**Background**

Builders of hydraulic presses need a pilot-operated directional control valve that starts, stops and reverses a large cylinder on an electrical signal. It bolts to the machine's manifold. A separate valve holds the weight of the ram. We expect to sell 2,000 a year.

**Goals**

- Pass 300 L/min at 280 bar in ports P, A and B, with up to 80 bar in the tank line T.
- Two working positions. In neutral, the pump circulates freely to tank and both cylinder lines are relieved.
- Return to neutral when the current or the pilot oil fails, even at full flow and pressure.
- Shift fully with pilot oil only 15 bar above tank pressure, and stand 210 bar.
- At 200 bar of pilot pressure, the main stage takes 40 to 100 ms to move from neutral, to spare the pipes.
- Each direction can be worked by hand without current, with less than 60 N while the tank line is unpressurised.
- A coil can be changed without opening the oil side.
- A lamp at each coil shows its supply.

**Constraints**

- Mounting face to ISO 4401-08-08, with M12 bolts. The pilot stage mates on ISO 4401-03-02, so that service can replace it.
- Pilot supply comes through port X. Pilot oil normally drains to T; service must be able to change this to port Y without machining.
- 24 V DC, which may sag by 10 %. At most 30 W per coil at 24 V, one coil at a time, continuous duty.
- Coil connection to EN 175301-803 form A, for 7 mm cable.
- At most 330 mm long, 130 mm wide and 230 mm above the mounting face; at most 20 kg, so that one fitter can lift it.
- Mineral oil, filtered; workshop air up to 50 °C; IP65 with cables fitted.
- Factory cost of 450 euros or less.

---

**What the oil does to the valve**

The hardest moment is the return to neutral under full flow. The opening edges throttle 280 bar, and the jets try to shut them again. Oil of 870 kg/m³ leaves at √(2 × 28 MPa / 870) = 254 m/s. At 300 L/min and a jet angle of 69°, the force is 870 × 0.005 × 254 × cos 69° = 396 N. Whatever centres the valve must beat that, yet yield to 15 bar of pilot oil.

**One spool rather than four poppets**

Four seat valves would leak less, but each needs its own seat, cover and pilot connection, which works against the cost aim. One spool switches all four paths and gives the open neutral by the length of its lands.

The bore is 32 mm. With a 19 mm neck, the oil has 521 mm² and moves at 9.6 m/s. A 25 mm bore with a 15 mm neck leaves 314 mm² and 16 m/s, so nearly three times the loss.

Ports lie 23.8 mm apart along the spool, as the mounting face dictates. Each switching land is 10 mm long in a 14 mm groove, so 2 mm stands open at either edge in neutral. After 12 mm of travel the land covers the 9.8 mm wall between two grooves. Four notches in each edge reach 3 mm into the land, so a path closes gradually between 2 and 5 mm of travel.

**Centring by springs**

Oil pressure could centre the spool through stepped pistons, but then a lost pilot supply leaves the valve where it is. Springs need no oil. Each presses a washer onto a step in the body, and the spool stands between the washers. When it shifts, it carries one washer along.

The spring has 5.5 mm wire, a mean diameter of 43.5 mm and four active coils: 81,500 × 5.5⁴ / (8 × 43.5³ × 4) = 28.3 N/mm. Fitted 20 mm short of its free length, it gives 566 N at centre. It gives 680 N at 4 mm, where the notches have just opened on the way back, and 906 N at full stroke. All three beat 396 N. But 69° holds for a plain edge: notches can turn the jets nearer the axis, and below about 52° they would beat the 680 N. Pilot oil at 15 bar pushes with 804 mm² × 1.5 MPa = 1,206 N, so the spool still reaches its stop.

**A cast body with the passages inside**

A steel block of 190 × 118 × 126 mm weighs 22 kg before drilling. What the drills take out, the covers, pilot and coils more than put back, so it breaks the mass limit, and its ring passages would all have to be cut. We cast the body in ductile iron round one sand core. The core forms the rough bore, five galleries, two pilot ducts and a bridge that joins the two tank galleries. This serves both mass and cost.

A core can't place a control edge accurately. The galleries are therefore cast 12 mm wide, and grooves of 14 mm are machined into them. Beside gallery A the outer wall is 14.5 mm, so the mean hoop stress is 28 × 21.5 / 14.5 = 42 MPa, low for ductile iron. The wall under the tank bridge is only about 7 mm, where the same sum gives 86 MPa. Bending and fatigue there must be worked out before release, and each body needs a pressure test.

The pilot's drain hole runs down into the tank bridge, and a cross drilling links it to Y. A plug in Y selects the internal drain. Moving to the external one means plugging the tapped hole above the bridge and opening Y.

**End covers that let go safely**

At 210 bar, the 60.4 mm seal seat loads a cover with 2,865 mm² × 21 MPa = 60 kN, or 15 kN for each of four M10 screws. Tightened to 60 N m, each clamps with about 30 kN. The screws are 65 mm long and catch 2 mm before the spring bears, so nobody has to hold a compressed spring. The cover floor is also the spool's stop.

**The pilot stage**

Putting the pilot in line with the main spool would add its 213 mm to a 296 mm valve. It lies on top instead, parallel to the spool, on the standard face.

Its 12 mm spool blocks the supply in neutral and drains both main chambers. Springs of 20 N centre it, rising to 35 N at its 3 mm stroke. A 1.2 mm orifice in the supply sets the pace. The main spool sweeps 804 mm² × 12 mm = 9.65 cm³, and at 200 bar, of which the spring takes about 10, the orifice passes about 0.7 × 1.13 mm² × 209 m/s = 165 cm³/s, so the stroke takes 58 ms.

**Solenoids that run in oil**

A dry solenoid needs a sealed push pin. At 80 bar even a 4 mm pin is pushed out with 100 N, while we estimate the pull of a hot coil at 0.9 of its voltage as 35 N at the start and 90 N at the end. So the armature runs in tank oil, inside a closed core tube, and pressure acts on it all round.

The tube joins a mild steel pole and guide with a ring of 304 stainless, which forces the flux across the working gap. The ring is the thinnest wall, 1.3 mm: 8 × 20 / (2 × 1.3) = 62 MPa. A brass bush stands 0.3 mm proud of the pole, so the armature doesn't stick.

The coil slides over the 23 mm tube and is held by one nut, so it changes with the oil side closed. It has 21.5 ohms: 24² / 21.5 = 27 W cold. The bobbin is PPS, and a thermoset jacket seals the winding.

**Making 2,000 a year**

Body, pilot body and covers are sand cast, with 1.5° to 2° of draft and 3.5 mm of stock on machined faces. Spools are turned from 16MnCr5, case hardened and ground to suit their honed bores. Washers are laser cut and hardened. The tube parts are turned and laser welded.

Bobbins, nuts and the plastic parts of the plugs are injection moulded. The plug housing's snap seats are milled afterwards, which saves lifters in a tool that makes only 4,000 a year. Screws, O-rings, locating pins, taper plugs, rivets, grommets, thread inserts, LEDs and their resistors are bought.

**Putting it together**

1. Fit plugs, locating pins and port O-rings to the body.
2. Slide in the main spool, then add washers, springs and covers.
3. Build and weld the core tubes with their armatures inside.
4. Fill the pilot body, screw in the tubes, fit the orifice and rivet on the nameplate.
5. Bolt the pilot on, slide on the coils, tighten the nuts and fit the cable plugs.

**Check against the brief**

The model doesn't yet have the pressure switch called for below, and the valve can't be released without it.

- **Flow and pressure:** the springs hold a margin over jets at 69°; pressure loss and strength are to be tested. The program loads the two bodies with 320 bar, the covers with 250 and the core tubes with 100, which is more than the brief asks.
- **Two positions, neutral, and return without current:** the positions are met, with 12 mm of travel each way and 2 mm openings in neutral. The return isn't shown: 566 N or more beats 396 N, but the jets' force at the notches is still to be worked out and measured, and the notches reshaped if it is too high.
- **Return without pilot oil:** missed so far. The springs face the same jets, but with the coil still on, the chamber must empty back through the orifice to X. That is slower and is to be tested. It fails if the tank line, which may hold 80 bar, then stands more than 7 bar above X: with the internal drain, tank oil pushes the spool on past neutral. A differential pressure switch between X and the pilot drain must therefore cut the current when pilot oil fails, so that the pilot spool centres and puts both main chambers on drain pressure. Its setting, below 15 bar, and its speed are to be worked out and tested, and it adds to the cost.
- **Pilot pressure:** 15 bar is met by calculation, 1,206 N against 906 N. At 210 bar the cover screws hold; the castings are to be pressure tested.
- **Shift time:** 58 ms calculated, to be tested.
- **Hand operation:** 35 N of spring plus seal friction, to be tested.
- **Coil change, mounting faces, pilot supply, drain choice:** met. One nut frees each coil, the holes follow ISO 4401-08-08 (13.5 mm for M12) and 4401-03-02, X feeds the pilot, and plugs select the drain.
- **Lamp:** the board in each clear plug carries two LEDs, which share a resistor of 4,700 ohms. The lit one takes 22 V / 4,700 ohms = 4.7 mA; to be tested, with the cable's cores either way round.
- **Coil connection:** met, with 6.3 × 0.8 mm blades 9 mm from an M3 screw, and a grommet of 7 mm bore.
- **Coil power:** met, 27 W. Pull at low voltage and temperature at 50 °C are to be tested.
- **Size:** 296 × 118 × 206 mm above the face, within the limits of 330 × 130 × 230 mm without the pressure switch; room for that is still to be found.
- **Mass:** 18 kg, to be weighed again with the switch.
- **IP65:** to be tested with cables in the glands.
- **Oil:** the seals it wets are NBR, which suits mineral oil.
- **Cost:** not costed; it must be added up against 450 euros, switch included. The cored casting, the single spool and the simpler plug tool serve it.

Some trade-offs remain. Much more flow at full pressure would overpower the centring springs. At low pilot pressure the shift is slow unless the orifice is taken out. With 80 bar in the tank line, the 6 mm override pin needs another 226 N. With the cable cores swapped, the coil works but a single LED stays dark, so the board carries a second one, wired the other way round. The two coils must never be energised together.

design.py (build123d, millimetres) builds the pieces and their assembly, and ends with product, the parts list, where each made piece names the folder of its shop programs. Part 1 of 2:

FILE: design.py
"""Pilot-operated 4/3 directional valve, size 25: open centre, external pilot supply, internal drain, 24 V DC coils."""
from math import dist, radians, sqrt, tan

from build123d import *


UP, DOWN, RIGHT, LEFT, BACK, FRONT = (0, 0, 1), (0, 0, -1), (1, 0, 0), (-1, 0, 0), (0, 1, 0), (0, -1, 0)
ON_END = (Align.CENTER, Align.CENTER, Align.MIN)
CUT = Mode.SUBTRACT
POINT = 140  # drill point angle
CAST_DRAFT, MOULD_DRAFT, STOCK = 1.5, 0.6, 3.5

# Main face, ISO 4401-08-08 (NG25); x = 0 at port P
NG25 = lambda x, y: (77 - x, y - 46.05)
BOLTS = [NG25(*p) for p in ((0, 0), (53.2, 0), (130.2, 0), (0, 92.1), (77, 92.1), (130.2, 92.1))]
PORTS = dict(P=NG25(77, 17.5), T=NG25(29.4, 17.5), A=NG25(53.2, 74.6), B=NG25(100.8, 74.6))
PORT_X, PORT_Y = NG25(17.5, 73), NG25(112.7, 19)
DOWELS = [NG25(94.5, -4.8), NG25(29.4, 92.1)]
BOLT_D, BOLT_SEAT_D, BOLT_SEAT_Z = 13.5, 20, 41
PORT_HOLE = dict(d=24, depth=30)
DOWEL_D, DOWEL_L, DOWEL_OUT = 6, 12, 4
DOWEL_HOLE = dict(d=5.8, depth=11, ream=5.97, to=9)

# Pilot face, ISO 4401-03-02 (NG6); x = 0 midway between the screws
NG6 = lambda x, y: (x - 20.25, 15.5 - y)
PILOT_SCREWS = [NG6(*p) for p in ((0, 0), (40.5, -0.75), (40.5, 31.75), (0, 31))]
PILOT_PORTS = dict(P=NG6(21.5, 25.9), T=NG6(21.5, 5.1), A=NG6(12.7, 15.5), B=NG6(30.2, 15.5))
PILOT_KEY, KEY_HOLE = NG6(33, 31.75), dict(d=4, depth=5)
M5_HOLE = dict(d=4.2, depth=13.5, tap=(5, 0.8), to=11)

# O-rings as bore and cord, drawn at their free size; their seats squeeze them 22 to 25 %
PORT_RING, DRAIN_RING, COVER_RING, FACE_RING = (27, 3), (19, 3), (55, 3), (8, 2)
TUBE_RING, COIL_RING, OVERRIDE_RING = (18, 1.5), (23, 2), (3.5, 1.5)
SEAT = lambda ring, tight: dict(d=ring[0] + 2 * ring[1] - tight, depth=0.75 * ring[1])  # tight, so that the rings stay in while the joint is open
PORT_SEAT, DRAIN_SEAT, JOINT_SEAT, FACE_SEAT = SEAT(PORT_RING, 0.6), SEAT(DRAIN_RING, 0.6), SEAT(COVER_RING, 0.6), SEAT(FACE_RING, 0.3)

# Main body
END_X, WALL_Y, TOP_Z, AXIS_Z, PAD_Z = 95, 36, 120.5, 45.5, 126
TOP_X, SHOULDER_ANGLE, EDGE_BEVEL = 66, 40, (6, 1.5)
PAD_X, PAD_Y, RIDGE_X, RIDGE_Z, RIDGE_Y = 41, 25, 82, 123, (12, 24)
FOOT_Y, FOOT_Z, FOOT_ROOT, FOOT_FRONT = 59, 45, (-73, 93), (-64, 86)
BULGE_FALL, CAST_R = 5, 3
NEAR_BULGES = [(-43, 10, 101), (36, 64.5, 100)]  # from x, to x, top
FAR_BULGES = [(-42, -12, 90), (12, 65, 90)]

# Inside the main body
BORE, STROKE, PITCH, STEP_X, CHAMBER_D = 32, 12, PORTS["A"][0], 80, 51
CORE_D, CORE_END_D, CORE_END_X, PRINT_X = 27, 43, 82, 125
GALLERY_W, GALLERY_R, LOBE_R, LOBE_Z, GROOVE_W, GROOVE_D = 12, 21.5, 12, 27, 14, 37
BRIDGE_Y, BRIDGE_Z, BRIDGE_W, BRIDGE_H, TANK_SHIFT, TANK_TOP = 9, 83.5, 24, 19, 4, (4.5, 77, 17)
LINE_Z, CROSS_Z, SUPPLY_Y, SUPPLY_X, NOTCH_Y, BOSS_Y, BOSS_D = 114, 104, -12.5, 81, 31, 42, 17
DUCT, DUCT_W = [(85, 60), (85, 76), (71, 98), (71, 116)], 8
LINE_D, PLUG, PLUG_L, PLUG_SEAT_D = 7, (8, 1), 8, 12
RISER_HOLE, DRAIN_PLUG = dict(d=9, depth=CROSS_Z + 1), (10, 1)
SELECTOR, SELECTOR_Z, SELECTOR_L = (6, 1), 100, 6
LINE_HOLE = lambda length: dict(d=LINE_D, depth=length, tap=PLUG, to=PLUG_L + 2)
DRAIN_WAY = (Vector(PORT_Y) - Vector(PILOT_PORTS["T"])).normalized()
DRAIN_MOUTH = Vector(*PORT_Y, CROSS_Z) + DRAIN_WAY * ((NOTCH_Y - PORT_Y[1]) / DRAIN_WAY.Y)
SIDE_LINES = [((PORT_X[0], BOSS_Y, CROSS_Z), FRONT, BOSS_Y - SUPPLY_Y),  # mouth, way, length: from X
              (tuple(DRAIN_MOUTH), tuple(DRAIN_WAY), round(dist(tuple(DRAIN_MOUTH)[:2], PORT_Y)))]  # to Y
END_LINES = [((-RIDGE_X, 0, LINE_Z), RIGHT, RIDGE_X + PILOT_PORTS["A"][0]),  # to the left chamber
             ((RIDGE_X, 0, LINE_Z), LEFT, RIDGE_X - PILOT_PORTS["B"][0]),  # to the right chamber
             ((SUPPLY_X, SUPPLY_Y, CROSS_Z), LEFT, SUPPLY_X - 2)]  # to pilot P
SELECTOR_HOLES = {port: dict(d=5, depth=SELECTOR_Z - z, tap=SELECTOR, to=9) for port, z in (("P", 62), ("T", 88))}

# End cover
COVER_W, COVER_H, COVER_L, COVER_R, COVER_BLEND, COVER_DRAFT = 70, 81, 53, 4, 2, 2
COVER_SCREWS = [(y, z) for y in (-25.5, 25.5) for z in (-29.5, 29.5)]
COVER_SEAT, NOTCH_R, COVER_HOLE_D, COVER_SEAT_D, COVER_SCREW_L = 43, 11.5, 11, 18, 65  # the screws take just over one turn before the spring bears
COVER_DEPTH, M10_HOLE = 40, dict(d=8.5, depth=27, tap=(10, 1.5), to=24.5, flat=True)

# Main spool, washers and springs
SPOOL_PLAY, PILOT_PLAY = 0.02, 0.01  # each spool is ground to suit its honed bore
MAIN_SPOOL = dict(d=BORE - SPOOL_PLAY, neck=19, stub=20, lands=[(PITCH - 5, PITCH + 5), (60, STEP_X)],
                  end=END_X + COVER_DEPTH - STROKE, grooves=[PITCH, 64, 68, 72, 76], groove=(1, 0.5), root=1, centre=2.5)
METERING_D, METERING_L, METERING_DEPTH, METERING_COUNT = 10, 3, 3, 4  # notches in each switching edge
METERING_Z = [s * (edge + out * (METERING_D / 2 - METERING_L)) for s in (1, -1) for edge, out in zip(MAIN_SPOOL["lands"][0], (-1, 1))]
MAIN_WASHER = dict(outer=48, hole=20.6, thick=4, notch=(6, 15))
MAIN_SPRING = dict(wire=5.5, outer=49, active_coils=4, free_length=71, fitted_length=END_X + COVER_DEPTH - STEP_X - MAIN_WASHER["thick"])

# Pilot body and nameplate
PILOT_X, PILOT_Y, PILOT_H, PILOT_AXIS = 34.5, 23.5, 45.5, 23
PANEL, PANEL_Z, PANEL_DEPTH = 11, 11.5, 1
PILOT_HOLE_D, PILOT_SEAT_D, PILOT_SEAT_Z, PILOT_SCREW_L = 5.5, 9.5, 36, 45
PLATE_T, PLATE_INSET, RIVETS, RIVET_D, RIVET_L = 0.5, 0.3, [(-28, 0), (28, 0)], 2, 5
RIVET_HOLE, RIVET_RIDGE, RIVET_HEAD = dict(d=RIVET_D, depth=6), 0.1, (3.6, 1.3)

# Inside the pilot
PILOT_BORE, PILOT_STROKE, PILOT_STEP_X = 12, 3, 24.5
PILOT_GALLERIES, PILOT_GALLERY_W, PILOT_GALLERY_R = dict(P=0, A=9, T=18.25), 3.5, 8.5  # the core keeps 4 from every drilling
PILOT_GROOVES, PILOT_GROOVE_W, PILOT_GROOVE_D = (0, 9, 17.75), 5.5, 15  # each control edge has 1 of stock or more
PILOT_CORE_D, PILOT_CORE_END_D, PILOT_PRINT_X = 9, 16, 56
PILOT_LOBE_R, PILOT_FEED, PILOT_OUTLET, PILOT_TANK = 3, (-9.5, 14), (-1, 10.5), (4.5, 9)
PILOT_BRIDGE_BEND, PILOT_BRIDGE_W, PILOT_BRIDGE_H = (13, 9.5), 4.5, 5.5
PILOT_PORT_HOLES = dict(P=dict(d=5, depth=14, tap=(6, 1), to=10), T=dict(d=5, depth=9), A=dict(d=5, depth=10.5), B=dict(d=5, depth=10.5))
ORIFICE_D, ORIFICE_L, ORIFICE_Z = 1.2, 6, 2
TUBE_THREAD, TUBE_SEAL, TUBE_LEAD = (20, 1), dict(d=20.7, depth=2.3), (21.5, 30)  # lead-in: mouth, angle
TUBE_HOLE = dict(d=19, depth=PILOT_X - PILOT_STEP_X, tap=TUBE_THREAD, to=8.5)
VENT, VENT_HOLE = (3.5, PILOT_AXIS - 7.5), dict(d=2, depth=6)
PILOT_SPOOL = dict(d=PILOT_BORE - PILOT_PLAY, neck=7, stub=7, lands=[(5, 10.75), (20.5, PILOT_STEP_X)], end=30,
                   grooves=[6.75, 8.25, 9.75, 22.5], groove=(0.5, 0.3), root=0.5, centre=1.2)
PILOT_WASHER = dict(outer=14.5, hole=7.5, thick=1, notch=(2, 5.2))

# Core tube, measured outward from the pilot's end face
TUBE_D, TUBE_BORE, TUBE_END, LAP_D, LAP = 23, 17.2, 72, 20, 4
NOSE_L, NOSE_RELIEF_D, POCKET_D, POCKET_Z, POLE_Z, RIM_L, RIM_D, RIM_BORE = 7.5, 18.4, 15.6, 4, 20, 3, 18.8, 17.5
SEAM_D, SEAM_LAND, SEAM_RAMP, SHOULDER_LEAD = 22.6, 1.5, 1, (21.8, 1)  # the weld beads lie sunk, so that the coil slides over them
FLATS, FLATS_Z = 21, (5, 13)
GUIDE_Z, NUT_THREAD, NUT_RELIEF = 27, (22, 1.5), (19.6, 56, 59)
ARMATURE_D, ARMATURE_L, ARMATURE_EDGE, OIL_HOLES, OIL_HOLE_D = 17, 27, 0.2, [(-5.5, 0), (5.5, 0)], 3
BUSH_D, BUSH_TIGHT, BUSH_SEAT, BUSH_OUT, BUSH_LEAD = 7, 0.03, 3.5, 0.3, 0.3
ARMATURE_Z, FLOAT = POLE_Z + BUSH_OUT + PILOT_STROKE, PILOT_STROKE + 0.7  # the idle armature stays clear of its tube's floor
FLOOR_Z = ARMATURE_Z + ARMATURE_L + FLOAT
PIN_AF, PIN_HOLE_D, PIN_L = 4, 4.8, PILOT_X + ARMATURE_Z - PILOT_SPOOL["end"]
OVERRIDE_D, OVERRIDE_PLAY, OVERRIDE_HEAD, OVERRIDE_GROOVE, OVERRIDE_LEAD = 6, 0.06, (9, 2), (3.7, 12.5, 14.7), (7.2, 30)
# 20 N at centre and 35 N at full stroke; a hot coil at 0.9 of its voltage pulls with 35 and 90 N
PILOT_SPRING = dict(wire=1.4, outer=14.5, active_coils=3.5, free_length=17, fitted_length=PILOT_X + POCKET_Z - PILOT_STEP_X - PILOT_WASHER["thick"])

# Coil and its nut; class H, 27 W at 24 V when cold
CAN_D, CAN_L, CAN_T, CAN_R, CAN_GAP, COIL_BORE = 45, 50, 1.5, 3, 0.4, 23.2
BLOCK_W, BLOCK_TOP, BLOCK_R, PLUG_Z = 30, 29, 2.5, 15.5
NUT_D, NUT_ROOT_D, NUT_COLLAR_D, NUT_COLLAR_L, NUT_L, RIBS, RIB_D = 35.5, 31, 33.5, 7, TUBE_END - CAN_L, 12, 4.4
YOKE_T, BOBBIN_D, FLANGE_T, GATE_W, WINDING_D, LEAD, SLOT = 4, 25.4, 1.2, 1.4, 39.4, 0.8, (5, 20)
COIL_SEAT, YOKE_LEAD, NUT_SEAT = dict(d=28.5, depth=1.5), 0.5, 2.8
BOBBIN_L = CAN_L - CAN_T - YOKE_T
BLADE_W, BLADE_T, BLADE_R, BLADE_OUT, POLES = 6.3, 0.8, 9, 11, (90, 270, 180)  # EN 175301-803 form A: 1, 2, earth
POLE_PLACES = [Rot(0, 0, angle) * Pos(BLADE_R, 0) for angle in POLES]
BLADE_L, BLADE_LEAD, BLADE_KEY, INSERT = BLOCK_TOP + BLADE_OUT - CAN_D / 2, 1, (2, 3.2), (4, 5)

# Cable plug, EN 175301-803 form A
HOUSING_W, HOUSING_H, HOUSING_R, HOUSING_WALL = 27.3, 26, 2, 1.4
NECK_D, NECK_Z, NECK_END, NECK_RINGS = 20, 15, 27.5, 8
HEAD_SEAT, SCREW_SEAL, POST_D, SCREW_HOLE_D, PLUG_SCREW_L = (8, 2.5), (7.5, 3.6, 1), 7, 3.4, 30
GLAND, GLAND_AF, GLAND_HEX, GLAND_NOSE, GLAND_BORE = (16, 1.5), 18, 5.5, 9, 10
GROMMET, GROMMET_SEAT_L, CABLE_HOLE_D = (14, 7, 8), 5, 9  # outside, bore, length
GRIP_FRAMES, GRIP_Z, GRIP_RIB, LABEL = [(20, 14), (15, 9)], 15.5, (0.7, 0.2), (13, 17, 3)
# The housing's rim is a narrow lip, which sinks 0.35 into the gasket before the carrier's face takes the rest of the screw's load
GASKET_W, GASKET_T, GASKET_GAP, GASKET_SLOT, MOUTH_LEAD, CARRIER_Z = 27.5, 1.5, 1.15, (3, 6.5), 0.6, 0.3
CARRIER_W, CARRIER_TOP, CARRIER_WALL, CARRIER_SLOT, FUNNEL = 24.2, 12, 1.2, (7, 1.4), 0.7
BARB_W, BARB_GRIP, BARB_Z, PRY_SLOT = 6, 0.4, (1.5, 2.25, 2.6, 4.3), (1.4, 4)  # the carrier snaps in, and takes about 50 N to prise out
BARB_SEAT, BARB_SEAT_Z, BARB_SEAT_D = 0.5, (1.75, 3.75), 16
ROOM_W = HOUSING_W - 2 * HOUSING_WALL
CHAMBER_W, FORK_ROOM, CABLE_WAY = 3.2, (3.6, 1.2), (5.5, 10, 10)  # the cable's way: from x, wide, above z
PEGS, PEG_D, PEG_HEAD = [(0, 5.4), (0, -5.4)], 1.8, (3, 0.8)  # staked over the board
BOARD_W, BOARD_T, BOARD_R, BOARD_PIN_D = 23.2, 1, 1, 1.3
# Chips of size 1206: two LEDs, wired opposite ways, share one resistor
CHIP, LED_H, LED_PLACES, RESISTOR_H, RESISTOR_PLACE = (3.2, 1.6), 1.1, [(-6, 7), (-6, -7)], 0.6, (6, 7.5)
FORK_W, FORK_T, FORK_GAP, FORK_SLOT, FORK_PIN = 3.1, 0.6, 0.6, (1.1, 8.9), (1, 2.5)
FORK_Z = CARRIER_Z + CARRIER_WALL


def rod(d, start, end, mode=Mode.ADD):
    """A cylinder along z."""
    with Locations((0, 0, start)):
        Cylinder(d / 2, end - start, align=ON_END, mode=mode)


def taper(d, start, end, mode=Mode.ADD):
    """A moulded round along z, d across at start and narrowing by the draft."""
    with Locations(Plane((0, 0, start), z_dir=(0, 0, end - start))):
        Cone(d / 2, d / 2 - abs(end - start) * tan(radians(MOULD_DRAFT)), abs(end - start), align=ON_END, mode=mode)


def hole(places, way, d, depth, tap=None, ream=None, to=0, flat=False):
    """Drilled holes; tapped or reamed as far as `to`."""
    with Locations(*[Plane(p, z_dir=way) for p in places]):
        rod(d, 0, depth, CUT)
        if to:
            rod(ream or tap[0], 0, to, CUT)
        if not flat:
            with Locations((0, 0, depth)):
                Cone(d / 2, 0, d / 2 / tan(radians(POINT / 2)), align=ON_END, mode=CUT)


def lead_in(place, way, d, mouth, angle):
    """A cone that steers a seal into a bore of d."""
    with Locations(Plane(place, z_dir=way)):
        Cone(mouth / 2, d / 2, (mouth - d) / 2 / tan(radians(angle)), align=ON_END, mode=CUT)


def level(places, z):
    return [(x, y, z) for x, y in places]


def lug(root, front, y0, y1, mode=Mode.ADD):
    """A drafted lug from the rectangle root (x0, x1, z0, z1) at y0 to the rectangle front at y1."""
    x0, x1, z0, z1 = root
    with Locations((x0, y0, z0)):
        Wedge(x1 - x0, y1 - y0, z1 - z0, front[0] - x0, front[2] - z0, front[1] - x0, front[3] - z0, align=(Align.NONE,) * 3, mode=mode)


def gallery(x, width, *rounds):
    """A cored slab across the bore, wrapped round two circles (y, z, radius)."""
    (*a, ra), (*b, rb) = rounds
    way, sine = (Vector(b) - Vector(a)).normalized(), (ra - rb) / dist(a, b)
    sides = [way * sine + Vector(-way.Y, way.X) * s * sqrt(1 - sine**2) for s in (1, -1)]
    with BuildPart() as part:
        with BuildSketch(Plane.YZ.offset(x)):
            with BuildLine():
                ThreePointArc(Vector(a) + sides[0] * ra, Vector(a) - way * ra, Vector(a) + sides[1] * ra)
                ThreePointArc(Vector(b) + sides[0] * rb, Vector(b) + way * rb, Vector(b) + sides[1] * rb)
                for side in sides:
                    Line(Vector(a) + side * ra, Vector(b) + side * rb)
            make_face()
        extrude(amount=width / 2, both=True)
        fillet(part.edges().filter_by(Plane.YZ), width / 6)
    return part.part


def turned(profile):
    """A round piece from its half section, as (diameter, z)."""
    with BuildPart() as part:
        with BuildSketch(Plane.XZ):
            Polygon(*[(d / 2, z) for d, z in profile], align=None)
        revolve(axis=Axis.Z)
    return part.part


# Main stage

def main_half(bulges):
    """Half of the casting, from the parting at y = 0 outward, with stock underneath, at the ends and on the pad."""
    end = END_X + STOCK
    shoulder = TOP_Z - (end - TOP_X) * tan(radians(SHOULDER_ANGLE))
    lean = lambda y: y * tan(radians(CAST_DRAFT))
    outline = lambda shape, y: [e for e in shape.edges().filter_by_position(Axis.Y, y - 0.01, y + 0.01) if e.center().Z > 0]
    with BuildPart() as foot:
        lug((*FOOT_ROOT, lean(WALL_Y) - STOCK, FOOT_Z), (*FOOT_FRONT, lean(FOOT_Y) - STOCK, FOOT_Z - 1), WALL_Y, FOOT_Y)
        for x0, x1, top in bulges:
            lug((x0, x1, LOBE_Z, top), (x0 + 1, x1 - 1, LOBE_Z, top - BULGE_FALL), WALL_Y, FOOT_Y)
        fillet([e for e in foot.edges() if WALL_Y + 1 < e.center().Y < FOOT_Y - 1 and e.center().Z > 0], CAST_R + 1)
        fillet(outline(foot, FOOT_Y), CAST_R)
    with BuildPart() as ridge:
        lug((-RIDGE_X, 0, AXIS_Z, RIDGE_Z), (lean(RIDGE_Y[0]) - RIDGE_X, 0, AXIS_Z, RIDGE_Z - lean(RIDGE_Y[0])), 0, RIDGE_Y[0])
        lug((0, RIDGE_X, AXIS_Z, RIDGE_Z), (0, RIDGE_X - lean(RIDGE_Y[1]), AXIS_Z, RIDGE_Z - lean(RIDGE_Y[1])), 0, RIDGE_Y[1])
        fillet([e for e in ridge.edges() if e.center().Y > 0.1 and e.center().Z > AXIS_Z + 1 and abs(e.center().X) > 1], CAST_R / 2)
    with BuildPart() as part:
        with BuildSketch(Plane.XZ):
            Polygon((-end, -STOCK), (end, -STOCK), (end, shoulder), (TOP_X, TOP_Z), (-TOP_X, TOP_Z), (-end, shoulder), align=None)
        extrude(amount=-WALL_Y, taper=CAST_DRAFT)
        wall = part.faces().sort_by(Axis.Y)[-1]
        chamfer(wall.edges().sort_by(Axis.Z)[-3:], *EDGE_BEVEL[::-1], reference=wall)
        fillet([e for e in part.edges() if e.center().Y > 1 and e.center().Z > shoulder], CAST_R)
        rim = part.edges()
        add(foot.part)
        fillet([e for e in outline(part, WALL_Y) if min(e.center().sub(r.center()).length for r in rim) > 0.1], CAST_R - 0.5)
        add(ridge.part)
        lug((-PAD_X, PAD_X, AXIS_Z, PAD_Z + STOCK), (lean(PAD_Y) - PAD_X, PAD_X - lean(PAD_Y), AXIS_Z, PAD_Z + STOCK - lean(PAD_Y)), 0, PAD_Y)
        fillet([e for e in outline(part, PAD_Y) if e.center().Z < TOP_Z], CAST_R - 1)
    return part.part


def main_casting():
    x, deep = DRAIN_MOUTH.X + WALL_Y - NOTCH_Y, 2 * (WALL_Y - NOTCH_Y)
    with BuildPart() as part:
        add([main_half(NEAR_BULGES).mirror(Plane.XZ), main_half(FAR_BULGES)])
        with Locations(Plane((PORT_X[0], WALL_Y - 2, CROSS_Z), z_dir=BACK)):  # a boss gives the plug of line X its full thread
            Cone(BOSS_D / 2 + 0.5, BOSS_D / 2, BOSS_Y - WALL_Y + 2, align=ON_END)
        # a notch gives the slanted drain drilling a square start
        lug((x - 0.5, x + 0.5, CROSS_Z - 6, CROSS_Z + 6), (x - deep - 0.5, x + deep + 0.5, CROSS_Z - 8, CROSS_Z + 8), WALL_Y - deep + 0.5, WALL_Y + 0.5, CUT)
    return part.part


def main_core():
    """Rough bore, galleries T, A, P, B, T, the tank bridge and the two pilot ducts."""
    ring = (0, AXIS_Z, GALLERY_R)
    with BuildPart() as part:
        with Locations(Plane((0, 0, AXIS_Z), z_dir=RIGHT)):
            rod(CORE_D, -CORE_END_X, CORE_END_X)
            rod(CORE_END_D, CORE_END_X, PRINT_X)
            rod(CORE_END_D, -PRINT_X, -CORE_END_X)
        for x, y in PORTS.values():
            add(gallery(x, GALLERY_W, ring, (y, LOBE_Z, LOBE_R)))
        for side in (1, -1):  # the tank galleries are wider on the side away from the risers X and Y
            add(gallery(2 * side * PITCH, GALLERY_W, (-side * TANK_SHIFT, AXIS_Z, GALLERY_R + TANK_SHIFT), TANK_TOP))
        with BuildSketch(Plane.YZ):
            with Locations((BRIDGE_Y, BRIDGE_Z)):
                RectangleRounded(BRIDGE_W, BRIDGE_H, 5)
        extrude(amount=2 * PITCH + GALLERY_W / 4, both=True)
        with BuildSketch(Plane.XZ):
            Polygon(*[(x + DUCT_W / 2, z) for x, z in DUCT], *[(x - DUCT_W / 2, z) for x, z in DUCT[::-1]], align=None)
            mirror(about=Plane.YZ)
        extrude(amount=DUCT_W / 2, both=True)
    return part.part


def make_main_body():
    with BuildPart() as part:
        add(main_casting())
        Box(2 * END_X, 4 * FOOT_Y, PAD_Z, align=ON_END, mode=Mode.INTERSECT)
        add(main_core(), mode=CUT)
        with Locations(Plane((0, 0, AXIS_Z), z_dir=RIGHT)):
            rod(BORE, -END_X, END_X, CUT)
            for k in range(-2, 3):  # control edges
                rod(GROOVE_D, k * PITCH - GROOVE_W / 2, k * PITCH + GROOVE_W / 2, CUT)
        for x, way in ((END_X, LEFT), (-END_X, RIGHT)):
            hole([(x, 0, AXIS_Z)], way, CHAMBER_D, END_X - STEP_X, flat=True)
            hole([(x, 0, AXIS_Z)], way, **JOINT_SEAT, flat=True)
            hole([(x, y, AXIS_Z + z) for y, z in COVER_SCREWS], way, **M10_HOLE)
        # underside
        hole(level(BOLTS, 0), UP, BOLT_D, BOLT_SEAT_Z, flat=True)
        hole(level(BOLTS, BOLT_SEAT_Z), UP, BOLT_SEAT_D, PAD_Z, flat=True)
        hole(level(PORTS.values(), 0), UP, **PORT_HOLE)
        hole(level(PORTS.values(), 0), UP, **PORT_SEAT, flat=True)
        hole(level([PORT_X], 0), UP, **RISER_HOLE)
        hole(level([PORT_Y], 0), UP, **RISER_HOLE, tap=DRAIN_PLUG, to=PLUG_L + 6)
        hole(level([PORT_X, PORT_Y], 0), UP, **DRAIN_SEAT, flat=True)
        hole(level(DOWELS, 0), UP, **DOWEL_HOLE)
        # pad
        hole(level(PILOT_SCREWS, PAD_Z), DOWN, **M5_HOLE)
        hole(level([PILOT_KEY], PAD_Z), DOWN, **KEY_HOLE)
        for port, place in PILOT_PORTS.items():
            hole(level([place], PAD_Z), DOWN, LINE_D, PAD_Z - (SELECTOR_Z if port in SELECTOR_HOLES else LINE_Z - 1))
        for port, sizes in SELECTOR_HOLES.items():
            hole(level([PILOT_PORTS[port]], SELECTOR_Z), DOWN, **sizes)
        # pilot drillings, plugged at their mouths
        hole([END_LINES[2][0]], RIGHT, PLUG_SEAT_D, END_X - SUPPLY_X, flat=True)
        for mouth, way, length in END_LINES + SIDE_LINES:
            hole([mouth], way, **LINE_HOLE(length))
    return part.part


def cover_casting():
    """Parted at the joint face z = 0, which carries stock; the corners are notched for the screw heads."""
    with BuildPart() as part:
        with BuildSketch():
            RectangleRounded(COVER_W, COVER_H, COVER_R)
        extrude(amount=COVER_L, taper=COVER_DRAFT)
        with BuildSketch(Plane.XY.offset(COVER_SEAT + 1.6)):
            with Locations(*[(y + 10 * y / abs(y), z + 10 * z / abs(z)) for y, z in COVER_SCREWS]):
                RectangleRounded(2 * (NOTCH_R + 10), 2 * (NOTCH_R + 10), NOTCH_R)
        extrude(amount=COVER_L - COVER_SEAT, taper=-2 * COVER_DRAFT, mode=CUT)
        fillet([e for e in part.edges() if e.center().Z > COVER_SEAT + 3], COVER_BLEND)
        with BuildSketch():
            RectangleRounded(COVER_W, COVER_H, COVER_R)
        extrude(amount=-STOCK, taper=COVER_DRAFT)
    return part.part


def make_end_cover():
    with BuildPart() as part:
        add(cover_casting())
        split(bisect_by=Plane.XY)
        rod(CHAMBER_D, 0, COVER_DEPTH, CUT)
        with Locations(*COVER_SCREWS):
            rod(COVER_HOLE_D, 0, COVER_SEAT, CUT)
            rod(COVER_SEAT_D, COVER_SEAT, COVER_L, CUT)
    return part.part


def spool(d, neck, stub, lands, end, grooves, groove, root, centre):
    """Two switching and two outer lands with balancing grooves, and a stub at each end."""
    with BuildPart() as part:
        rod(neck, 0, lands[-1][0])
        rod(stub, lands[-1][1], end)
        chamfer(part.edges().group_by(Axis.Z)[-1], 0.5)
        for start, stop in lands:
            rod(d, start, stop)
        fillet([e for e in part.edges().filter_by(GeomType.CIRCLE) if abs(e.radius - neck / 2) < 0.01 and 0 < e.arc_center.Z <= lands[1][0]], root)
        with Locations((0, 0, end - centre)):
            Cone(0, centre * tan(radians(30)), centre, align=ON_END, mode=CUT)
        for z in grooves:
            rod(d, z - groove[0] / 2, z + groove[0] / 2, CUT)
            rod(d - 2 * groove[1], z - groove[0] / 2, z + groove[0] / 2)
        mirror(about=Plane.XY)
    return part.part


def washer(outer, hole, thick, notch):
    """A centring washer; three notches let oil reach the spool's shoulder."""
    with BuildPart() as part:
        with BuildSketch():
            Circle(outer / 2)
            Circle(hole / 2, mode=CUT)
            with PolarLocations(notch[1] / 2, 3):
                SlotOverall(notch[1], notch[0], mode=CUT)
        extrude(amount=thick)
    return part.part


def sleeve(outer, inner, length):
    with BuildPart() as part:
        rod(outer, 0, length)
        rod(inner, 0, length, CUT)
    return part.part


def make_main_spool():
    """Notches let each switching edge open and shut by degrees."""
    with BuildPart() as part:
        add(spool(**MAIN_SPOOL))
        for k in range(METERING_COUNT):
            way = Vector(RIGHT).rotate(Axis.Z, 360 * k / METERING_COUNT)
            hole([way * BORE / 2 + Vector(0, 0, z) for z in METERING_Z], -way, METERING_D, METERING_DEPTH, flat=True)
    return part.part


def make_main_washer():
    return washer(**MAIN_WASHER)


def make_main_spring():
    return sleeve(MAIN_SPRING["outer"], MAIN_SPRING["outer"] - 2 * MAIN_SPRING["wire"], MAIN_SPRING["fitted_length"])


# Pilot stage

def pilot_casting():
    """Parted at y = 0, with stock on top, underside and ends, and a sunk panel in front."""
    with BuildPart() as part:
        with BuildSketch(Plane.XZ):
            with Locations((0, PILOT_H / 2)):
                RectangleRounded(2 * PILOT_X + 2 * STOCK, PILOT_H + 2 * STOCK, CAST_R)
        extrude(amount=PILOT_Y, both=True, taper=CAST_DRAFT)
        with BuildSketch(Plane.XZ.offset(PILOT_Y)):
            with Locations((0, PANEL_Z)):
                RectangleRounded(PANEL, PANEL, 1)
        extrude(amount=-PANEL_DEPTH, taper=15, mode=CUT)
    return part.part


def pilot_core():
    """Rough bore, five galleries and the tank bridge."""
    ring, tank = (0, PILOT_AXIS, PILOT_GALLERY_R), PILOT_GALLERIES["T"]
    with BuildPart() as part:
        add(gallery(0, PILOT_GALLERY_W, ring, (*PILOT_FEED, PILOT_LOBE_R)))
        add(gallery(PILOT_GALLERIES["A"], PILOT_GALLERY_W, ring, (*PILOT_OUTLET, PILOT_LOBE_R)))
        add(gallery(tank, PILOT_GALLERY_W, ring, (*PILOT_TANK, PILOT_LOBE_R)))
        with Locations(Plane((0, 0, PILOT_AXIS), z_dir=RIGHT)):
            rod(PILOT_CORE_D, 0, PILOT_PRINT_X)
            rod(PILOT_CORE_END_D, PILOT_STEP_X + 1.5, PILOT_PRINT_X)
        mirror(about=Plane.YZ)
        with BuildSketch(Plane.XY.offset(PILOT_TANK[1])):  # the bridge passes between ports A and B and the screws
            with BuildLine():
                x, y = PILOT_BRIDGE_BEND
                Polyline((0.5 - tank, PILOT_TANK[0] + 1), (-x, y), (x, y), (tank - 0.5, PILOT_TANK[0] + 1))
                offset(amount=PILOT_BRIDGE_W / 2)
            make_face()
        extrude(amount=PILOT_BRIDGE_H / 2, both=True)
    return part.part


def make_pilot_body():
    with BuildPart() as part:
        add(pilot_casting())
        Box(2 * PILOT_X, 4 * PILOT_Y, PILOT_H, align=ON_END, mode=Mode.INTERSECT)
        add(pilot_core(), mode=CUT)
        with Locations(Plane((0, 0, PILOT_AXIS), z_dir=RIGHT)):
            rod(PILOT_BORE, -PILOT_X, PILOT_X, CUT)
            for x in {s * x for x in PILOT_GROOVES for s in (1, -1)}:  # control edges
                rod(PILOT_GROOVE_D, x - PILOT_GROOVE_W / 2, x + PILOT_GROOVE_W / 2, CUT)
        for side, way in ((1, LEFT), (-1, RIGHT)):
            hole([(side * PILOT_X, 0, PILOT_AXIS)], way, **TUBE_HOLE, flat=True)
            hole([(side * PILOT_X, 0, PILOT_AXIS)], way, **TUBE_SEAL, flat=True)
            lead_in((side * PILOT_X, 0, PILOT_AXIS), way, TUBE_SEAL["d"], *TUBE_LEAD)
            hole([(side * PILOT_STEP_X, *VENT)], way, **VENT_HOLE)  # joins the spring room to the tank gallery
        for port, place in PILOT_PORTS.items():
            hole(level([place], 0), UP, **PILOT_PORT_HOLES[port])
        hole(level(PILOT_PORTS.values(), 0), UP, **FACE_SEAT, flat=True)
        hole(level(PILOT_SCREWS, 0), UP, PILOT_HOLE_D, PILOT_H, flat=True)
        hole(level(PILOT_SCREWS, PILOT_SEAT_Z), UP, PILOT_SEAT_D, PILOT_H, flat=True)
        hole(level(RIVETS, PILOT_H), DOWN, **RIVET_HOLE)
    return part.part


def make_pilot_spool():
    return spool(**PILOT_SPOOL)


def make_pilot_washer():
    return washer(**PILOT_WASHER)


def make_pilot_spring():
    return sleeve(PILOT_SPRING["outer"], PILOT_SPRING["outer"] - 2 * PILOT_SPRING["wire"], PILOT_SPRING["fitted_length"])


def make_nameplate():
    with BuildPart() as part:
        with BuildSketch():
            RectangleRounded(2 * (PILOT_X - PLATE_INSET), 2 * (PILOT_Y - PLATE_INSET), 1)
            with Locations(*PILOT_SCREWS):
                Circle(PILOT_SEAT_D / 2, mode=CUT)
            with Locations(*RIVETS):
                Circle(RIVET_D / 2 + 0.25, mode=CUT)
        extrude(amount=PLATE_T)
    return part.part


# Solenoid: z runs outward along its axis, y is up

def make_pole_piece():
    with BuildPart() as part:
        rod(TUBE_THREAD[0], -NOSE_L, -TUBE_SEAL["depth"])
        chamfer(part.edges().group_by(Axis.Z)[0], 0.6)
        rod(NOSE_RELIEF_D, -TUBE_SEAL["depth"], 0)
        seam = POLE_Z - LAP
        add(turned([(0, 0), (TUBE_D, 0), (TUBE_D, seam - SEAM_LAND - SEAM_RAMP), (SEAM_D, seam - SEAM_LAND), (SEAM_D, seam), (0, seam)]))
        rod(LAP_D - 0.05, POLE_Z - LAP, POLE_Z)
        with Locations((0, 0, POLE_Z)):  # the tapered rim evens out the pull over the stroke
            Cone((LAP_D - 0.05) / 2, RIM_D / 2, RIM_L, align=ON_END)
        rod(RIM_BORE, POLE_Z, POLE_Z + RIM_L, CUT)
        rod(POCKET_D, -NOSE_L, POCKET_Z, CUT)
        rod(PIN_HOLE_D, POCKET_Z, POLE_Z, CUT)
        rod(BUSH_D, POLE_Z - BUSH_SEAT, POLE_Z, CUT)
        with Locations(*[(0, s * (FLATS + TUBE_D) / 2, FLATS_Z[0]) for s in (1, -1)]):  # spanner flats
            Box(TUBE_D, TUBE_D, FLATS_Z[1] - FLATS_Z[0], align=ON_END, mode=CUT)
    return part.part


def make_barrier_ring():
    return sleeve(SEAM_D, LAP_D, GUIDE_Z - POLE_Z + 2 * LAP)


def make_guide_tube():
    (relief, start, stop), seam = NUT_RELIEF, GUIDE_Z + LAP
    with BuildPart() as part:
        with Locations((0, 0, -GUIDE_Z)):
            rod(NUT_THREAD[0], stop, TUBE_END)
            chamfer(part.edges().group_by(Axis.Z)[-1], 1)
            rod(relief, start, stop)
            add(turned([(0, seam), (SEAM_D, seam), (SEAM_D, seam + SEAM_LAND), (TUBE_D, seam + SEAM_LAND + SEAM_RAMP),
                        (TUBE_D, start - SHOULDER_LEAD[1]), (SHOULDER_LEAD[0], start), (0, start)]))
            rod(LAP_D - 0.05, GUIDE_Z, GUIDE_Z + LAP)
            rod(TUBE_BORE, GUIDE_Z, FLOOR_Z, CUT)
            rod(OVERRIDE_HEAD[0] + 1, FLOOR_Z, FLOOR_Z + OVERRIDE_HEAD[1], CUT)
            rod(OVERRIDE_D, FLOOR_Z, TUBE_END, CUT)
            lead_in((0, 0, FLOOR_Z + OVERRIDE_HEAD[1]), UP, OVERRIDE_D, *OVERRIDE_LEAD)
    return part.part


def make_armature():
    with BuildPart() as part:
        rod(ARMATURE_D, 0, ARMATURE_L)
        chamfer(part.edges().filter_by(GeomType.CIRCLE), ARMATURE_EDGE)
        with Locations(*OIL_HOLES):
            rod(OIL_HOLE_D, 0, ARMATURE_L, CUT)
    return part.part


def make_stop_bush():
    """Brass, pressed into the pole and proud of its face, so that the armature doesn't stick there."""
    with BuildPart() as part:
        rod(BUSH_D + BUSH_TIGHT, -BUSH_SEAT, BUSH_OUT)
        chamfer(part.edges().group_by(Axis.Z)[0], BUSH_LEAD)
        rod(PIN_HOLE_D, -BUSH_SEAT, BUSH_OUT, CUT)
    return part.part


def make_push_pin():
    """Hexagon bar: oil passes along its flats."""
    with BuildPart() as part:
        with BuildSketch():
            RegularPolygon(PIN_AF / 2, 6, major_radius=False)
        extrude(amount=PIN_L)
    return part.part


def make_override_pin():
    root, start, stop = OVERRIDE_GROOVE
    with BuildPart() as part:
        rod(OVERRIDE_D - OVERRIDE_PLAY, stop, TUBE_END - FLOOR_Z)
        chamfer(part.edges().group_by(Axis.Z)[-1], 0.5)
        rod(root, start, stop)
        rod(OVERRIDE_D - OVERRIDE_PLAY, 0, start)
        rod(OVERRIDE_HEAD[0], 0, OVERRIDE_HEAD[1])
    return part.part


def make_coil_can():
    with BuildPart() as part:
        rod(CAN_D, CAN_GAP, CAN_L)
        fillet(part.edges().group_by(Axis.Z)[-1], CAN_R)
        offset(amount=-CAN_T, openings=part.faces().sort_by(Axis.Z)[0])
        rod(COIL_BORE, 0, CAN_L, CUT)
        with Locations((-BLADE_R, 0, 0), (BLADE_R, 0, 0)):  # the winding's leads come up here
            Box(SLOT[0], CAN_D, SLOT[1], align=(Align.CENTER, Align.MIN, Align.MIN), mode=CUT)
    return part.part


def make_yoke_washer():
    with BuildPart() as part:
        add(sleeve(CAN_D - 2 * CAN_T, COIL_BORE, YOKE_T))
        rod(COIL_SEAT["d"], 0, COIL_SEAT["depth"], CUT)
        lead_in((0, 0, COIL_SEAT["depth"]), UP, COIL_BORE, COIL_BORE + 2 * YOKE_LEAD, 45)
    return part.part


def make_bobbin():
    with BuildPart() as part:
        rod(BOBBIN_D, 0, BOBBIN_L)
        rod(WINDING_D, 0, FLANGE_T)
        rod(WINDING_D, BOBBIN_L - FLANGE_T, BOBBIN_L)
        chamfer(part.edges().group_by(Axis.Z)[-1], 0.5)  # clears the can's corner
        for end in (0, BOBBIN_L):
            taper(COIL_BORE + BOBBIN_L * tan(radians(MOULD_DRAFT)), end, BOBBIN_L / 2, CUT)
    return part.part


def make_winding():
    """The room that the wire fills, and its two sleeved ends, which rise to blades 1 and 2."""
    x = BLADE_R - BLADE_T / 2 - LEAD / 2
    with BuildPart() as part:
        add(sleeve(WINDING_D, BOBBIN_D, BOBBIN_L - 2 * FLANGE_T))
        with Locations(*[(s * x, BOBBIN_D / 2, PLUG_Z - YOKE_T - FLANGE_T) for s in (1, -1)]):
            Box(LEAD, (CAN_D - BOBBIN_D) / 2 + 2, LEAD, align=(Align.CENTER, Align.MIN, Align.CENTER))
    return part.part


def make_blade():
    with BuildPart() as part:
        with BuildSketch() as outline:
            Rectangle(BLADE_W, BLADE_L, align=(Align.CENTER, Align.MIN))
            chamfer(outline.vertices().group_by(Axis.Y)[-1], BLADE_LEAD)
            with Locations((0, BLADE_KEY[1])):
                Circle(BLADE_KEY[0] / 2, mode=CUT)
        extrude(amount=BLADE_T)
    return part.part


SOCKET = Plane((0, BLOCK_TOP, PLUG_Z), x_dir=UP, z_dir=BACK).location  # the plug's seat in the coil's frame
BLADES = [SOCKET * place * Pos(-BLADE_T / 2, 0, BLADE_OUT - BLADE_L) * Plane.YZ.location for place in POLE_PLACES]


def coil_inserts():
    """All that stands in the mould when the coil is encapsulated; the bobbin has the stub of its gate."""
    stub = Pos(-GATE_W / 2, WINDING_D / 2 - 0.1, 0) * Solid.make_box(GATE_W, 0.2, FLANGE_T)
    return [make_coil_can(), make_yoke_washer(), Pos(0, 0, YOKE_T) * (make_bobbin() + stub), Pos(0, 0, YOKE_T + FLANGE_T) * make_winding(),
            *[place * make_blade() for place in BLADES], SOCKET * Pos(0, 0, -INSERT[1]) * Solid.make_cylinder(INSERT[0] / 2, INSERT[1])]


def make_coil_moulding():
    """The terminal block, and the jacket that fills the can round the winding."""
    with BuildPart() as part:
        with BuildSketch(Plane(SOCKET)):
            RectangleRounded(BLOCK_W - 0.5, BLOCK_W - 0.5, BLOCK_R)
        extrude(amount=-BLOCK_TOP / 2, taper=-1)
        fillet(part.edges().group_by(Axis.Y)[-1], 0.8)
        rod(CAN_D - CAN_T, YOKE_T, CAN_L - CAN_T)
        rod(BOBBIN_D - 0.5, 0, CAN_L, CUT)
        add(coil_inserts(), mode=CUT)
    return part.part


def make_coil_nut():
    with BuildPart() as part:
        taper(NUT_ROOT_D, NUT_COLLAR_L, NUT_L)
        with PolarLocations((NUT_D - RIB_D) / 2, RIBS):
            taper(RIB_D, NUT_COLLAR_L, NUT_L)
        taper(NUT_COLLAR_D, NUT_COLLAR_L, 0)
        add(turned([(NUT_D + 1, NUT_L - 2.5), (NUT_D + 1, NUT_L), (NUT_ROOT_D - 2, NUT_L)]), mode=CUT)
        rod(NUT_THREAD[0], 0, NUT_L, CUT)
        taper(TUBE_D + 0.6, 0, NUT_COLLAR_L, CUT)
        lead_in((0, 0, 0), UP, TUBE_D, TUBE_D + 2 * NUT_SEAT, 45)  # wedges the O-ring against both tube and can
    return part.part


# Cable plug: z is up from its mouth, x points along the gland

NECK = Plane((0, 0, NECK_Z), z_dir=RIGHT)
GROMMET_X = HOUSING_W / 2


def housing_room():
    """The inside of the plug housing, round the screw's post and under four ribs."""
    ceiling = HOUSING_H - HOUSING_WALL
    with BuildPart() as part:
        with BuildSketch():
            RectangleRounded(ROOM_W, ROOM_W, 0.8)
        extrude(amount=ceiling, taper=MOULD_DRAFT)
        with BuildSketch():
            RectangleRounded(ROOM_W + 2 * MOUTH_LEAD, ROOM_W + 2 * MOUTH_LEAD, 0.8 + MOUTH_LEAD)
        extrude(amount=MOUTH_LEAD + 0.1, taper=45)
        taper(HEAD_SEAT[0] + 2 * HOUSING_WALL, ceiling, ceiling - HEAD_SEAT[1], CUT)
        taper(POST_D + 0.3, ceiling, CARRIER_TOP + BOARD_T, CUT)
        with Locations((0, 0, ceiling)):
            for angle in (45, -45):
                Box(2 * HOUSING_W, 1.2, 3, rotation=(0, 0, angle), mode=CUT)
    return part.part


def housing_moulding():
    with BuildPart() as part:
        with BuildSketch(Plane.XY.offset(NECK_Z)) as parting:
            RectangleRounded(HOUSING_W, HOUSING_W, HOUSING_R)
        extrude(amount=-NECK_Z, taper=MOULD_DRAFT)
        extrude(parting.sketch, amount=HOUSING_H - NECK_Z, taper=MOULD_DRAFT)
        fillet(part.edges().group_by(Axis.Z)[-1], 1)
        with BuildSketch(*[Plane((0, s * (HOUSING_W / 2 - 0.5), GRIP_Z), x_dir=RIGHT, z_dir=(0, s, 0)) for s in (1, -1)]):
            for wide, high in GRIP_FRAMES:
                RectangleRounded(wide, high, 1.2)
                RectangleRounded(wide - 2 * GRIP_RIB[0], high - 2 * GRIP_RIB[0], 0.5, mode=CUT)
        extrude(amount=0.4 + GRIP_RIB[1])
        with BuildSketch(Plane((-HOUSING_W / 2, 0, HOUSING_H / 2), x_dir=BACK, z_dir=RIGHT)):
            RectangleRounded(*LABEL)
        extrude(amount=0.35, mode=CUT)
        with Locations(NECK):
            taper(NECK_D, GROMMET_X - 1, NECK_END)
            with Locations(*[(0, 0, NECK_END - (k + 1) * GLAND[1]) for k in range(NECK_RINGS)]):
                Torus(NECK_D / 2 + 0.1, 0.45, mode=CUT)
            rod(GLAND[0], GROMMET_X + GROMMET_SEAT_L, NECK_END, CUT)
            taper(GROMMET[0] + 0.2, GROMMET_X + GROMMET_SEAT_L, GROMMET_X, CUT)
            rod(CABLE_HOLE_D, GROMMET_X - 2 * HOUSING_WALL, GROMMET_X, CUT)
        add(housing_room(), mode=CUT)
        rod(HEAD_SEAT[0], HOUSING_H - HEAD_SEAT[1], HOUSING_H, CUT)
        taper(SCREW_HOLE_D + 0.2, HOUSING_H - HEAD_SEAT[1], CARRIER_TOP, CUT)
    return part.part


def make_plug_housing():
    with BuildPart() as part:
        add(housing_moulding())
        with BuildSketch(Plane.XY.offset(BARB_SEAT_Z[0])):
            RectangleRounded(BARB_W + BARB_SEAT_D, ROOM_W + 2 * BARB_SEAT, BARB_SEAT_D / 2)
        extrude(amount=BARB_SEAT_Z[1] - BARB_SEAT_Z[0], mode=CUT)
    return part.part


def make_gland_nut():
    with BuildPart() as part:
        with BuildSketch(Plane.XY.offset(GLAND_NOSE)):
            RegularPolygon(GLAND_AF / 2, 6, major_radius=False)
        extrude(amount=GLAND_HEX, taper=MOULD_DRAFT)
        chamfer(part.edges().group_by(Axis.Z)[-1], 0.6)
        rod(GLAND[0], 0, GLAND_NOSE)
        taper(GLAND_BORE, 0, GLAND_NOSE + GLAND_HEX, CUT)
    return part.part


def make_plug_gasket():
    with BuildPart() as part:
        with BuildSketch():
            RectangleRounded(GASKET_W, GASKET_W, HOUSING_R)
            Circle(SCREW_HOLE_D / 2, mode=CUT)
            with Locations(*POLE_PLACES):
                Rectangle(*GASKET_SLOT, mode=CUT)
        extrude(amount=GASKET_T)
    return part.part


def make_contact_carrier(staked=True):
    """A tray with a chamber for each contact, funnels for the blades, a gap for the cable and a slot to prise it out by."""
    inside = CARRIER_W - 2 * CARRIER_WALL
    with BuildPart() as part:
        with BuildSketch(Plane.XY.offset(CARRIER_Z)):
            RectangleRounded(CARRIER_W, CARRIER_W, 1.5)
        extrude(amount=CARRIER_TOP - CARRIER_Z, taper=MOULD_DRAFT)
        with BuildSketch(Plane.XY.offset(CARRIER_TOP)):
            RectangleRounded(inside, inside, 0.8)
            for angle in POLES:
                Rectangle(CARRIER_W, CHAMBER_W, rotation=angle, align=(Align.MIN, Align.CENTER), mode=CUT)
            Circle(POST_D / 2, mode=CUT)
        extrude(amount=FORK_Z - CARRIER_TOP, taper=MOULD_DRAFT, mode=CUT)
        for room in (FORK_ROOM, CARRIER_SLOT[::-1]):
            with BuildSketch(Plane.XY.offset(FORK_Z)):
                with Locations(*POLE_PLACES):
                    Rectangle(*room)
            extrude(amount=CARRIER_TOP, taper=-MOULD_DRAFT, mode=CUT)
        with Locations(*POLE_PLACES):
            Box(*CARRIER_SLOT[::-1], 2 * FORK_Z, mode=CUT)
        with BuildSketch(Plane.XY.offset(CARRIER_Z)):
            with Locations(*POLE_PLACES):
                Rectangle(CARRIER_SLOT[1] + 2 * FUNNEL, CARRIER_SLOT[0] + 2 * FUNNEL)
        extrude(amount=FUNNEL, taper=45, mode=CUT)
        taper(SCREW_HOLE_D + 0.2, CARRIER_TOP, 0, CUT)
        with BuildSketch(Plane.YZ):  # barbs with a 20 degree lead-in and a 40 degree back
            root, tip = CARRIER_W / 2 - 0.1, ROOM_W / 2 + BARB_GRIP
            Polygon(*zip((root, tip, tip, root), BARB_Z), align=None)
            mirror(about=Plane.YZ)
        extrude(amount=BARB_W / 2, both=True)
        with Locations((CARRIER_W / 2, 0, CABLE_WAY[2])):
            Box(4 * CARRIER_WALL, CABLE_WAY[1], CARRIER_TOP, align=ON_END, mode=CUT)
        with Locations((inside / 2 - PRY_SLOT[0], 0, 0)):
            Box(*PRY_SLOT, 2 * FORK_Z, mode=CUT)
        with Locations(*level(PEGS, CARRIER_TOP)):
            head = PEG_HEAD[0] if staked else PEG_D
            rod(PEG_D, 0, BOARD_T)
            rod(head, BOARD_T, BOARD_T + PEG_HEAD[1] * (PEG_HEAD[0] / head) ** 2)
    return part.part


def fork_outline():
    """A tuning-fork contact: two arms pinch the blade, and a pin is soldered into the board."""
    top, (slot, deep), (pin, high) = CARRIER_TOP - FORK_Z, FORK_SLOT, FORK_PIN
    half = [(pin / 2, top + high), (pin / 2, top), (FORK_W / 2, top), (FORK_W / 2, 0), (0.8, 0),
            (FORK_GAP / 2, 1.2), (FORK_GAP / 2, 1.8), (slot / 2, 2.6), (slot / 2, deep)]
    return [(-x, y) for x, y in half] + half[::-1]


def make_contact():
    with BuildPart() as part:
        with BuildSketch():
            Polygon(*fork_outline(), align=None)
        extrude(amount=FORK_T)
    return part.part


def make_lamp_board():
    with BuildPart() as part:
        with BuildSketch():
            RectangleRounded(BOARD_W, BOARD_W, BOARD_R)
            Circle(SCREW_HOLE_D / 2, mode=CUT)
            with Locations(*POLE_PLACES):
                Circle(BOARD_PIN_D / 2, mode=CUT)
            with Locations(*PEGS):
                Circle(PEG_D / 2 + 0.1, mode=CUT)
            with Locations((CABLE_WAY[0], 0)):
                RectangleRounded(BOARD_W, CABLE_WAY[1], BOARD_R, align=(Align.MIN, Align.CENTER), mode=CUT)
        extrude(amount=BOARD_T)
    return part.part


# Bought parts

def o_ring(bore, cord):
    return Torus((bore + cord) / 2, cord / 2)


def chip_part(high):
    """A chip LED or resistor, standing on the lamp board."""
    return Box(*CHIP, high, align=ON_END)


def socket_part(d, length, key, head=None):
    """A socket screw with its head (diameter, height) on z = 0, or a headless plug with its top there."""
    top = head[1] if head else 0
    with BuildPart() as part:
        rod(d, -length, 0)
        chamfer(part.edges().group_by(Axis.Z)[0], 0.6)
        if head:
            rod(head[0], 0, top)
            chamfer(part.edges().group_by(Axis.Z)[-1], top / 10)
        with BuildSketch(Plane.XY.offset(top)):
            RegularPolygon(key / 2, 6, major_radius=False)
        extrude(amount=-d / 2, mode=CUT)
    return part.part


def make_pilot_orifice():
    with BuildPart() as part:
        add(socket_part(PILOT_PORT_HOLES["P"]["tap"][0], ORIFICE_L, 3))
        rod(ORIFICE_D, -ORIFICE_L, 0, CUT)
    return part.part


def domed_part(d, length, head, high, cross=False):
    """A pan head screw or a drive rivet."""
    with BuildPart() as part:
        rod(head, 0, high)
        fillet(part.edges().group_by(Axis.Z)[-1], 0.6 * high)
        rod(d, -length, 0)
        if cross:
            with Locations((0, 0, high)):
                Box(d, 0.7, high, mode=CUT)
                Box(0.7, d, high, mode=CUT)
    return part.part


def make_thread_insert():
    with BuildPart() as part:
        rod(INSERT[0], -INSERT[1], 0)
        rod(3, -INSERT[1], 0, CUT)
    return part.part


def make_dowel():
    with BuildPart() as part:
        rod(DOWEL_D, 0, DOWEL_L)
        chamfer(part.edges().filter_by(GeomType.CIRCLE), 0.6)
    return part.part


if __name__ == "__main__":
    SIDES = [Rot(0, 0, 0), Rot(0, 0, 180)]  # side a at +x, side b at -x
    ALONG = Plane.YZ.location
    BASE = Pos(0, 0, DOWEL_OUT)  # off its subplate, the valve stands on its locating pins
    MAIN_Z, COIL_Z = DOWEL_OUT + AXIS_Z, DOWEL_OUT + PAD_Z + PILOT_AXIS
    MAIN = [side * Pos(0, 0, MAIN_Z) * ALONG for side in SIDES]
    PILOT = [side * Pos(0, 0, COIL_Z) * ALONG for side in SIDES]
    COILS = [place * Pos(0, 0, PILOT_X) for place in PILOT]
    PLUGS = [place * SOCKET * Pos(0, 0, GASKET_GAP) for place in COILS]
    LINES = END_LINES + SIDE_LINES

    def pair(frames, z, piece):
        return [frame * Pos(0, 0, z) * piece for frame in frames]

    def spread(places, z, piece):
        return [BASE * Pos(x, y, z) * piece for x, y in places]

    cover_screw, line_plug = socket_part(10, COVER_SCREW_L, 8, (16, 10)), socket_part(PLUG[0], PLUG_L, 4)
    blade, contact, coil_ring = make_blade(), make_contact(), o_ring(*COIL_RING)
    assembly = Compound(children=[
        BASE * make_main_body(),  # Main body-1
        MAIN[0] * make_main_spool(),  # Main spool-1
        *pair(MAIN, STEP_X, make_main_washer()),  # Main washer
        *pair(MAIN, STEP_X + MAIN_WASHER["thick"], make_main_spring()),  # Main spring
        *pair(MAIN, END_X - JOINT_SEAT["depth"] / 2, o_ring(*COVER_RING)),  # Cover O-ring
        *pair(MAIN, END_X, make_end_cover()),  # End cover
        *[frame * Pos(y, z, END_X + COVER_SEAT) * cover_screw for frame in MAIN for y, z in COVER_SCREWS],  # Cover screw
        *spread(PORTS.values(), PORT_SEAT["depth"] - PORT_RING[1] / 2, o_ring(*PORT_RING)),  # Port O-ring
        *spread([PORT_X, PORT_Y], DRAIN_SEAT["depth"] - DRAIN_RING[1] / 2, o_ring(*DRAIN_RING)),  # Pilot port O-ring
        *spread(DOWELS, -DOWEL_OUT, make_dowel()),  # Locating pin
        *[BASE * Plane(mouth, z_dir=-Vector(way)).location * Pos(0, 0, -0.5) * line_plug for mouth, way, _ in LINES],  # Line plug
        BASE * Pos(*PILOT_PORTS["P"], SELECTOR_Z - 1) * socket_part(SELECTOR[0], SELECTOR_L, 3),  # Supply selector plug-1
        BASE * Pos(*PORT_Y, 4) * Rot(180, 0, 0) * socket_part(DRAIN_PLUG[0], PLUG_L, 5),  # Drain selector plug-1
        BASE * Pos(0, 0, PAD_Z) * make_pilot_body(),  # Pilot body-1
        *spread(PILOT_PORTS.values(), PAD_Z + FACE_SEAT["depth"] / 2, o_ring(*FACE_RING)),  # Face O-ring
        BASE * Pos(*PILOT_PORTS["P"], PAD_Z + ORIFICE_Z) * Rot(180, 0, 0) * make_pilot_orifice(),  # Pilot orifice-1
        *spread(PILOT_SCREWS, PAD_Z + PILOT_SEAT_Z, socket_part(5, PILOT_SCREW_L, 4, (8.5, 5))),  # Pilot screw
        BASE * Pos(0, 0, PAD_Z + PILOT_H) * make_nameplate(),  # Nameplate-1
        *spread(RIVETS, PAD_Z + PILOT_H + PLATE_T, domed_part(RIVET_D + RIVET_RIDGE, RIVET_L, *RIVET_HEAD)),  # Drive rivet
        PILOT[0] * make_pilot_spool(),  # Pilot spool-1
        *pair(PILOT, PILOT_STEP_X, make_pilot_washer()),  # Pilot washer
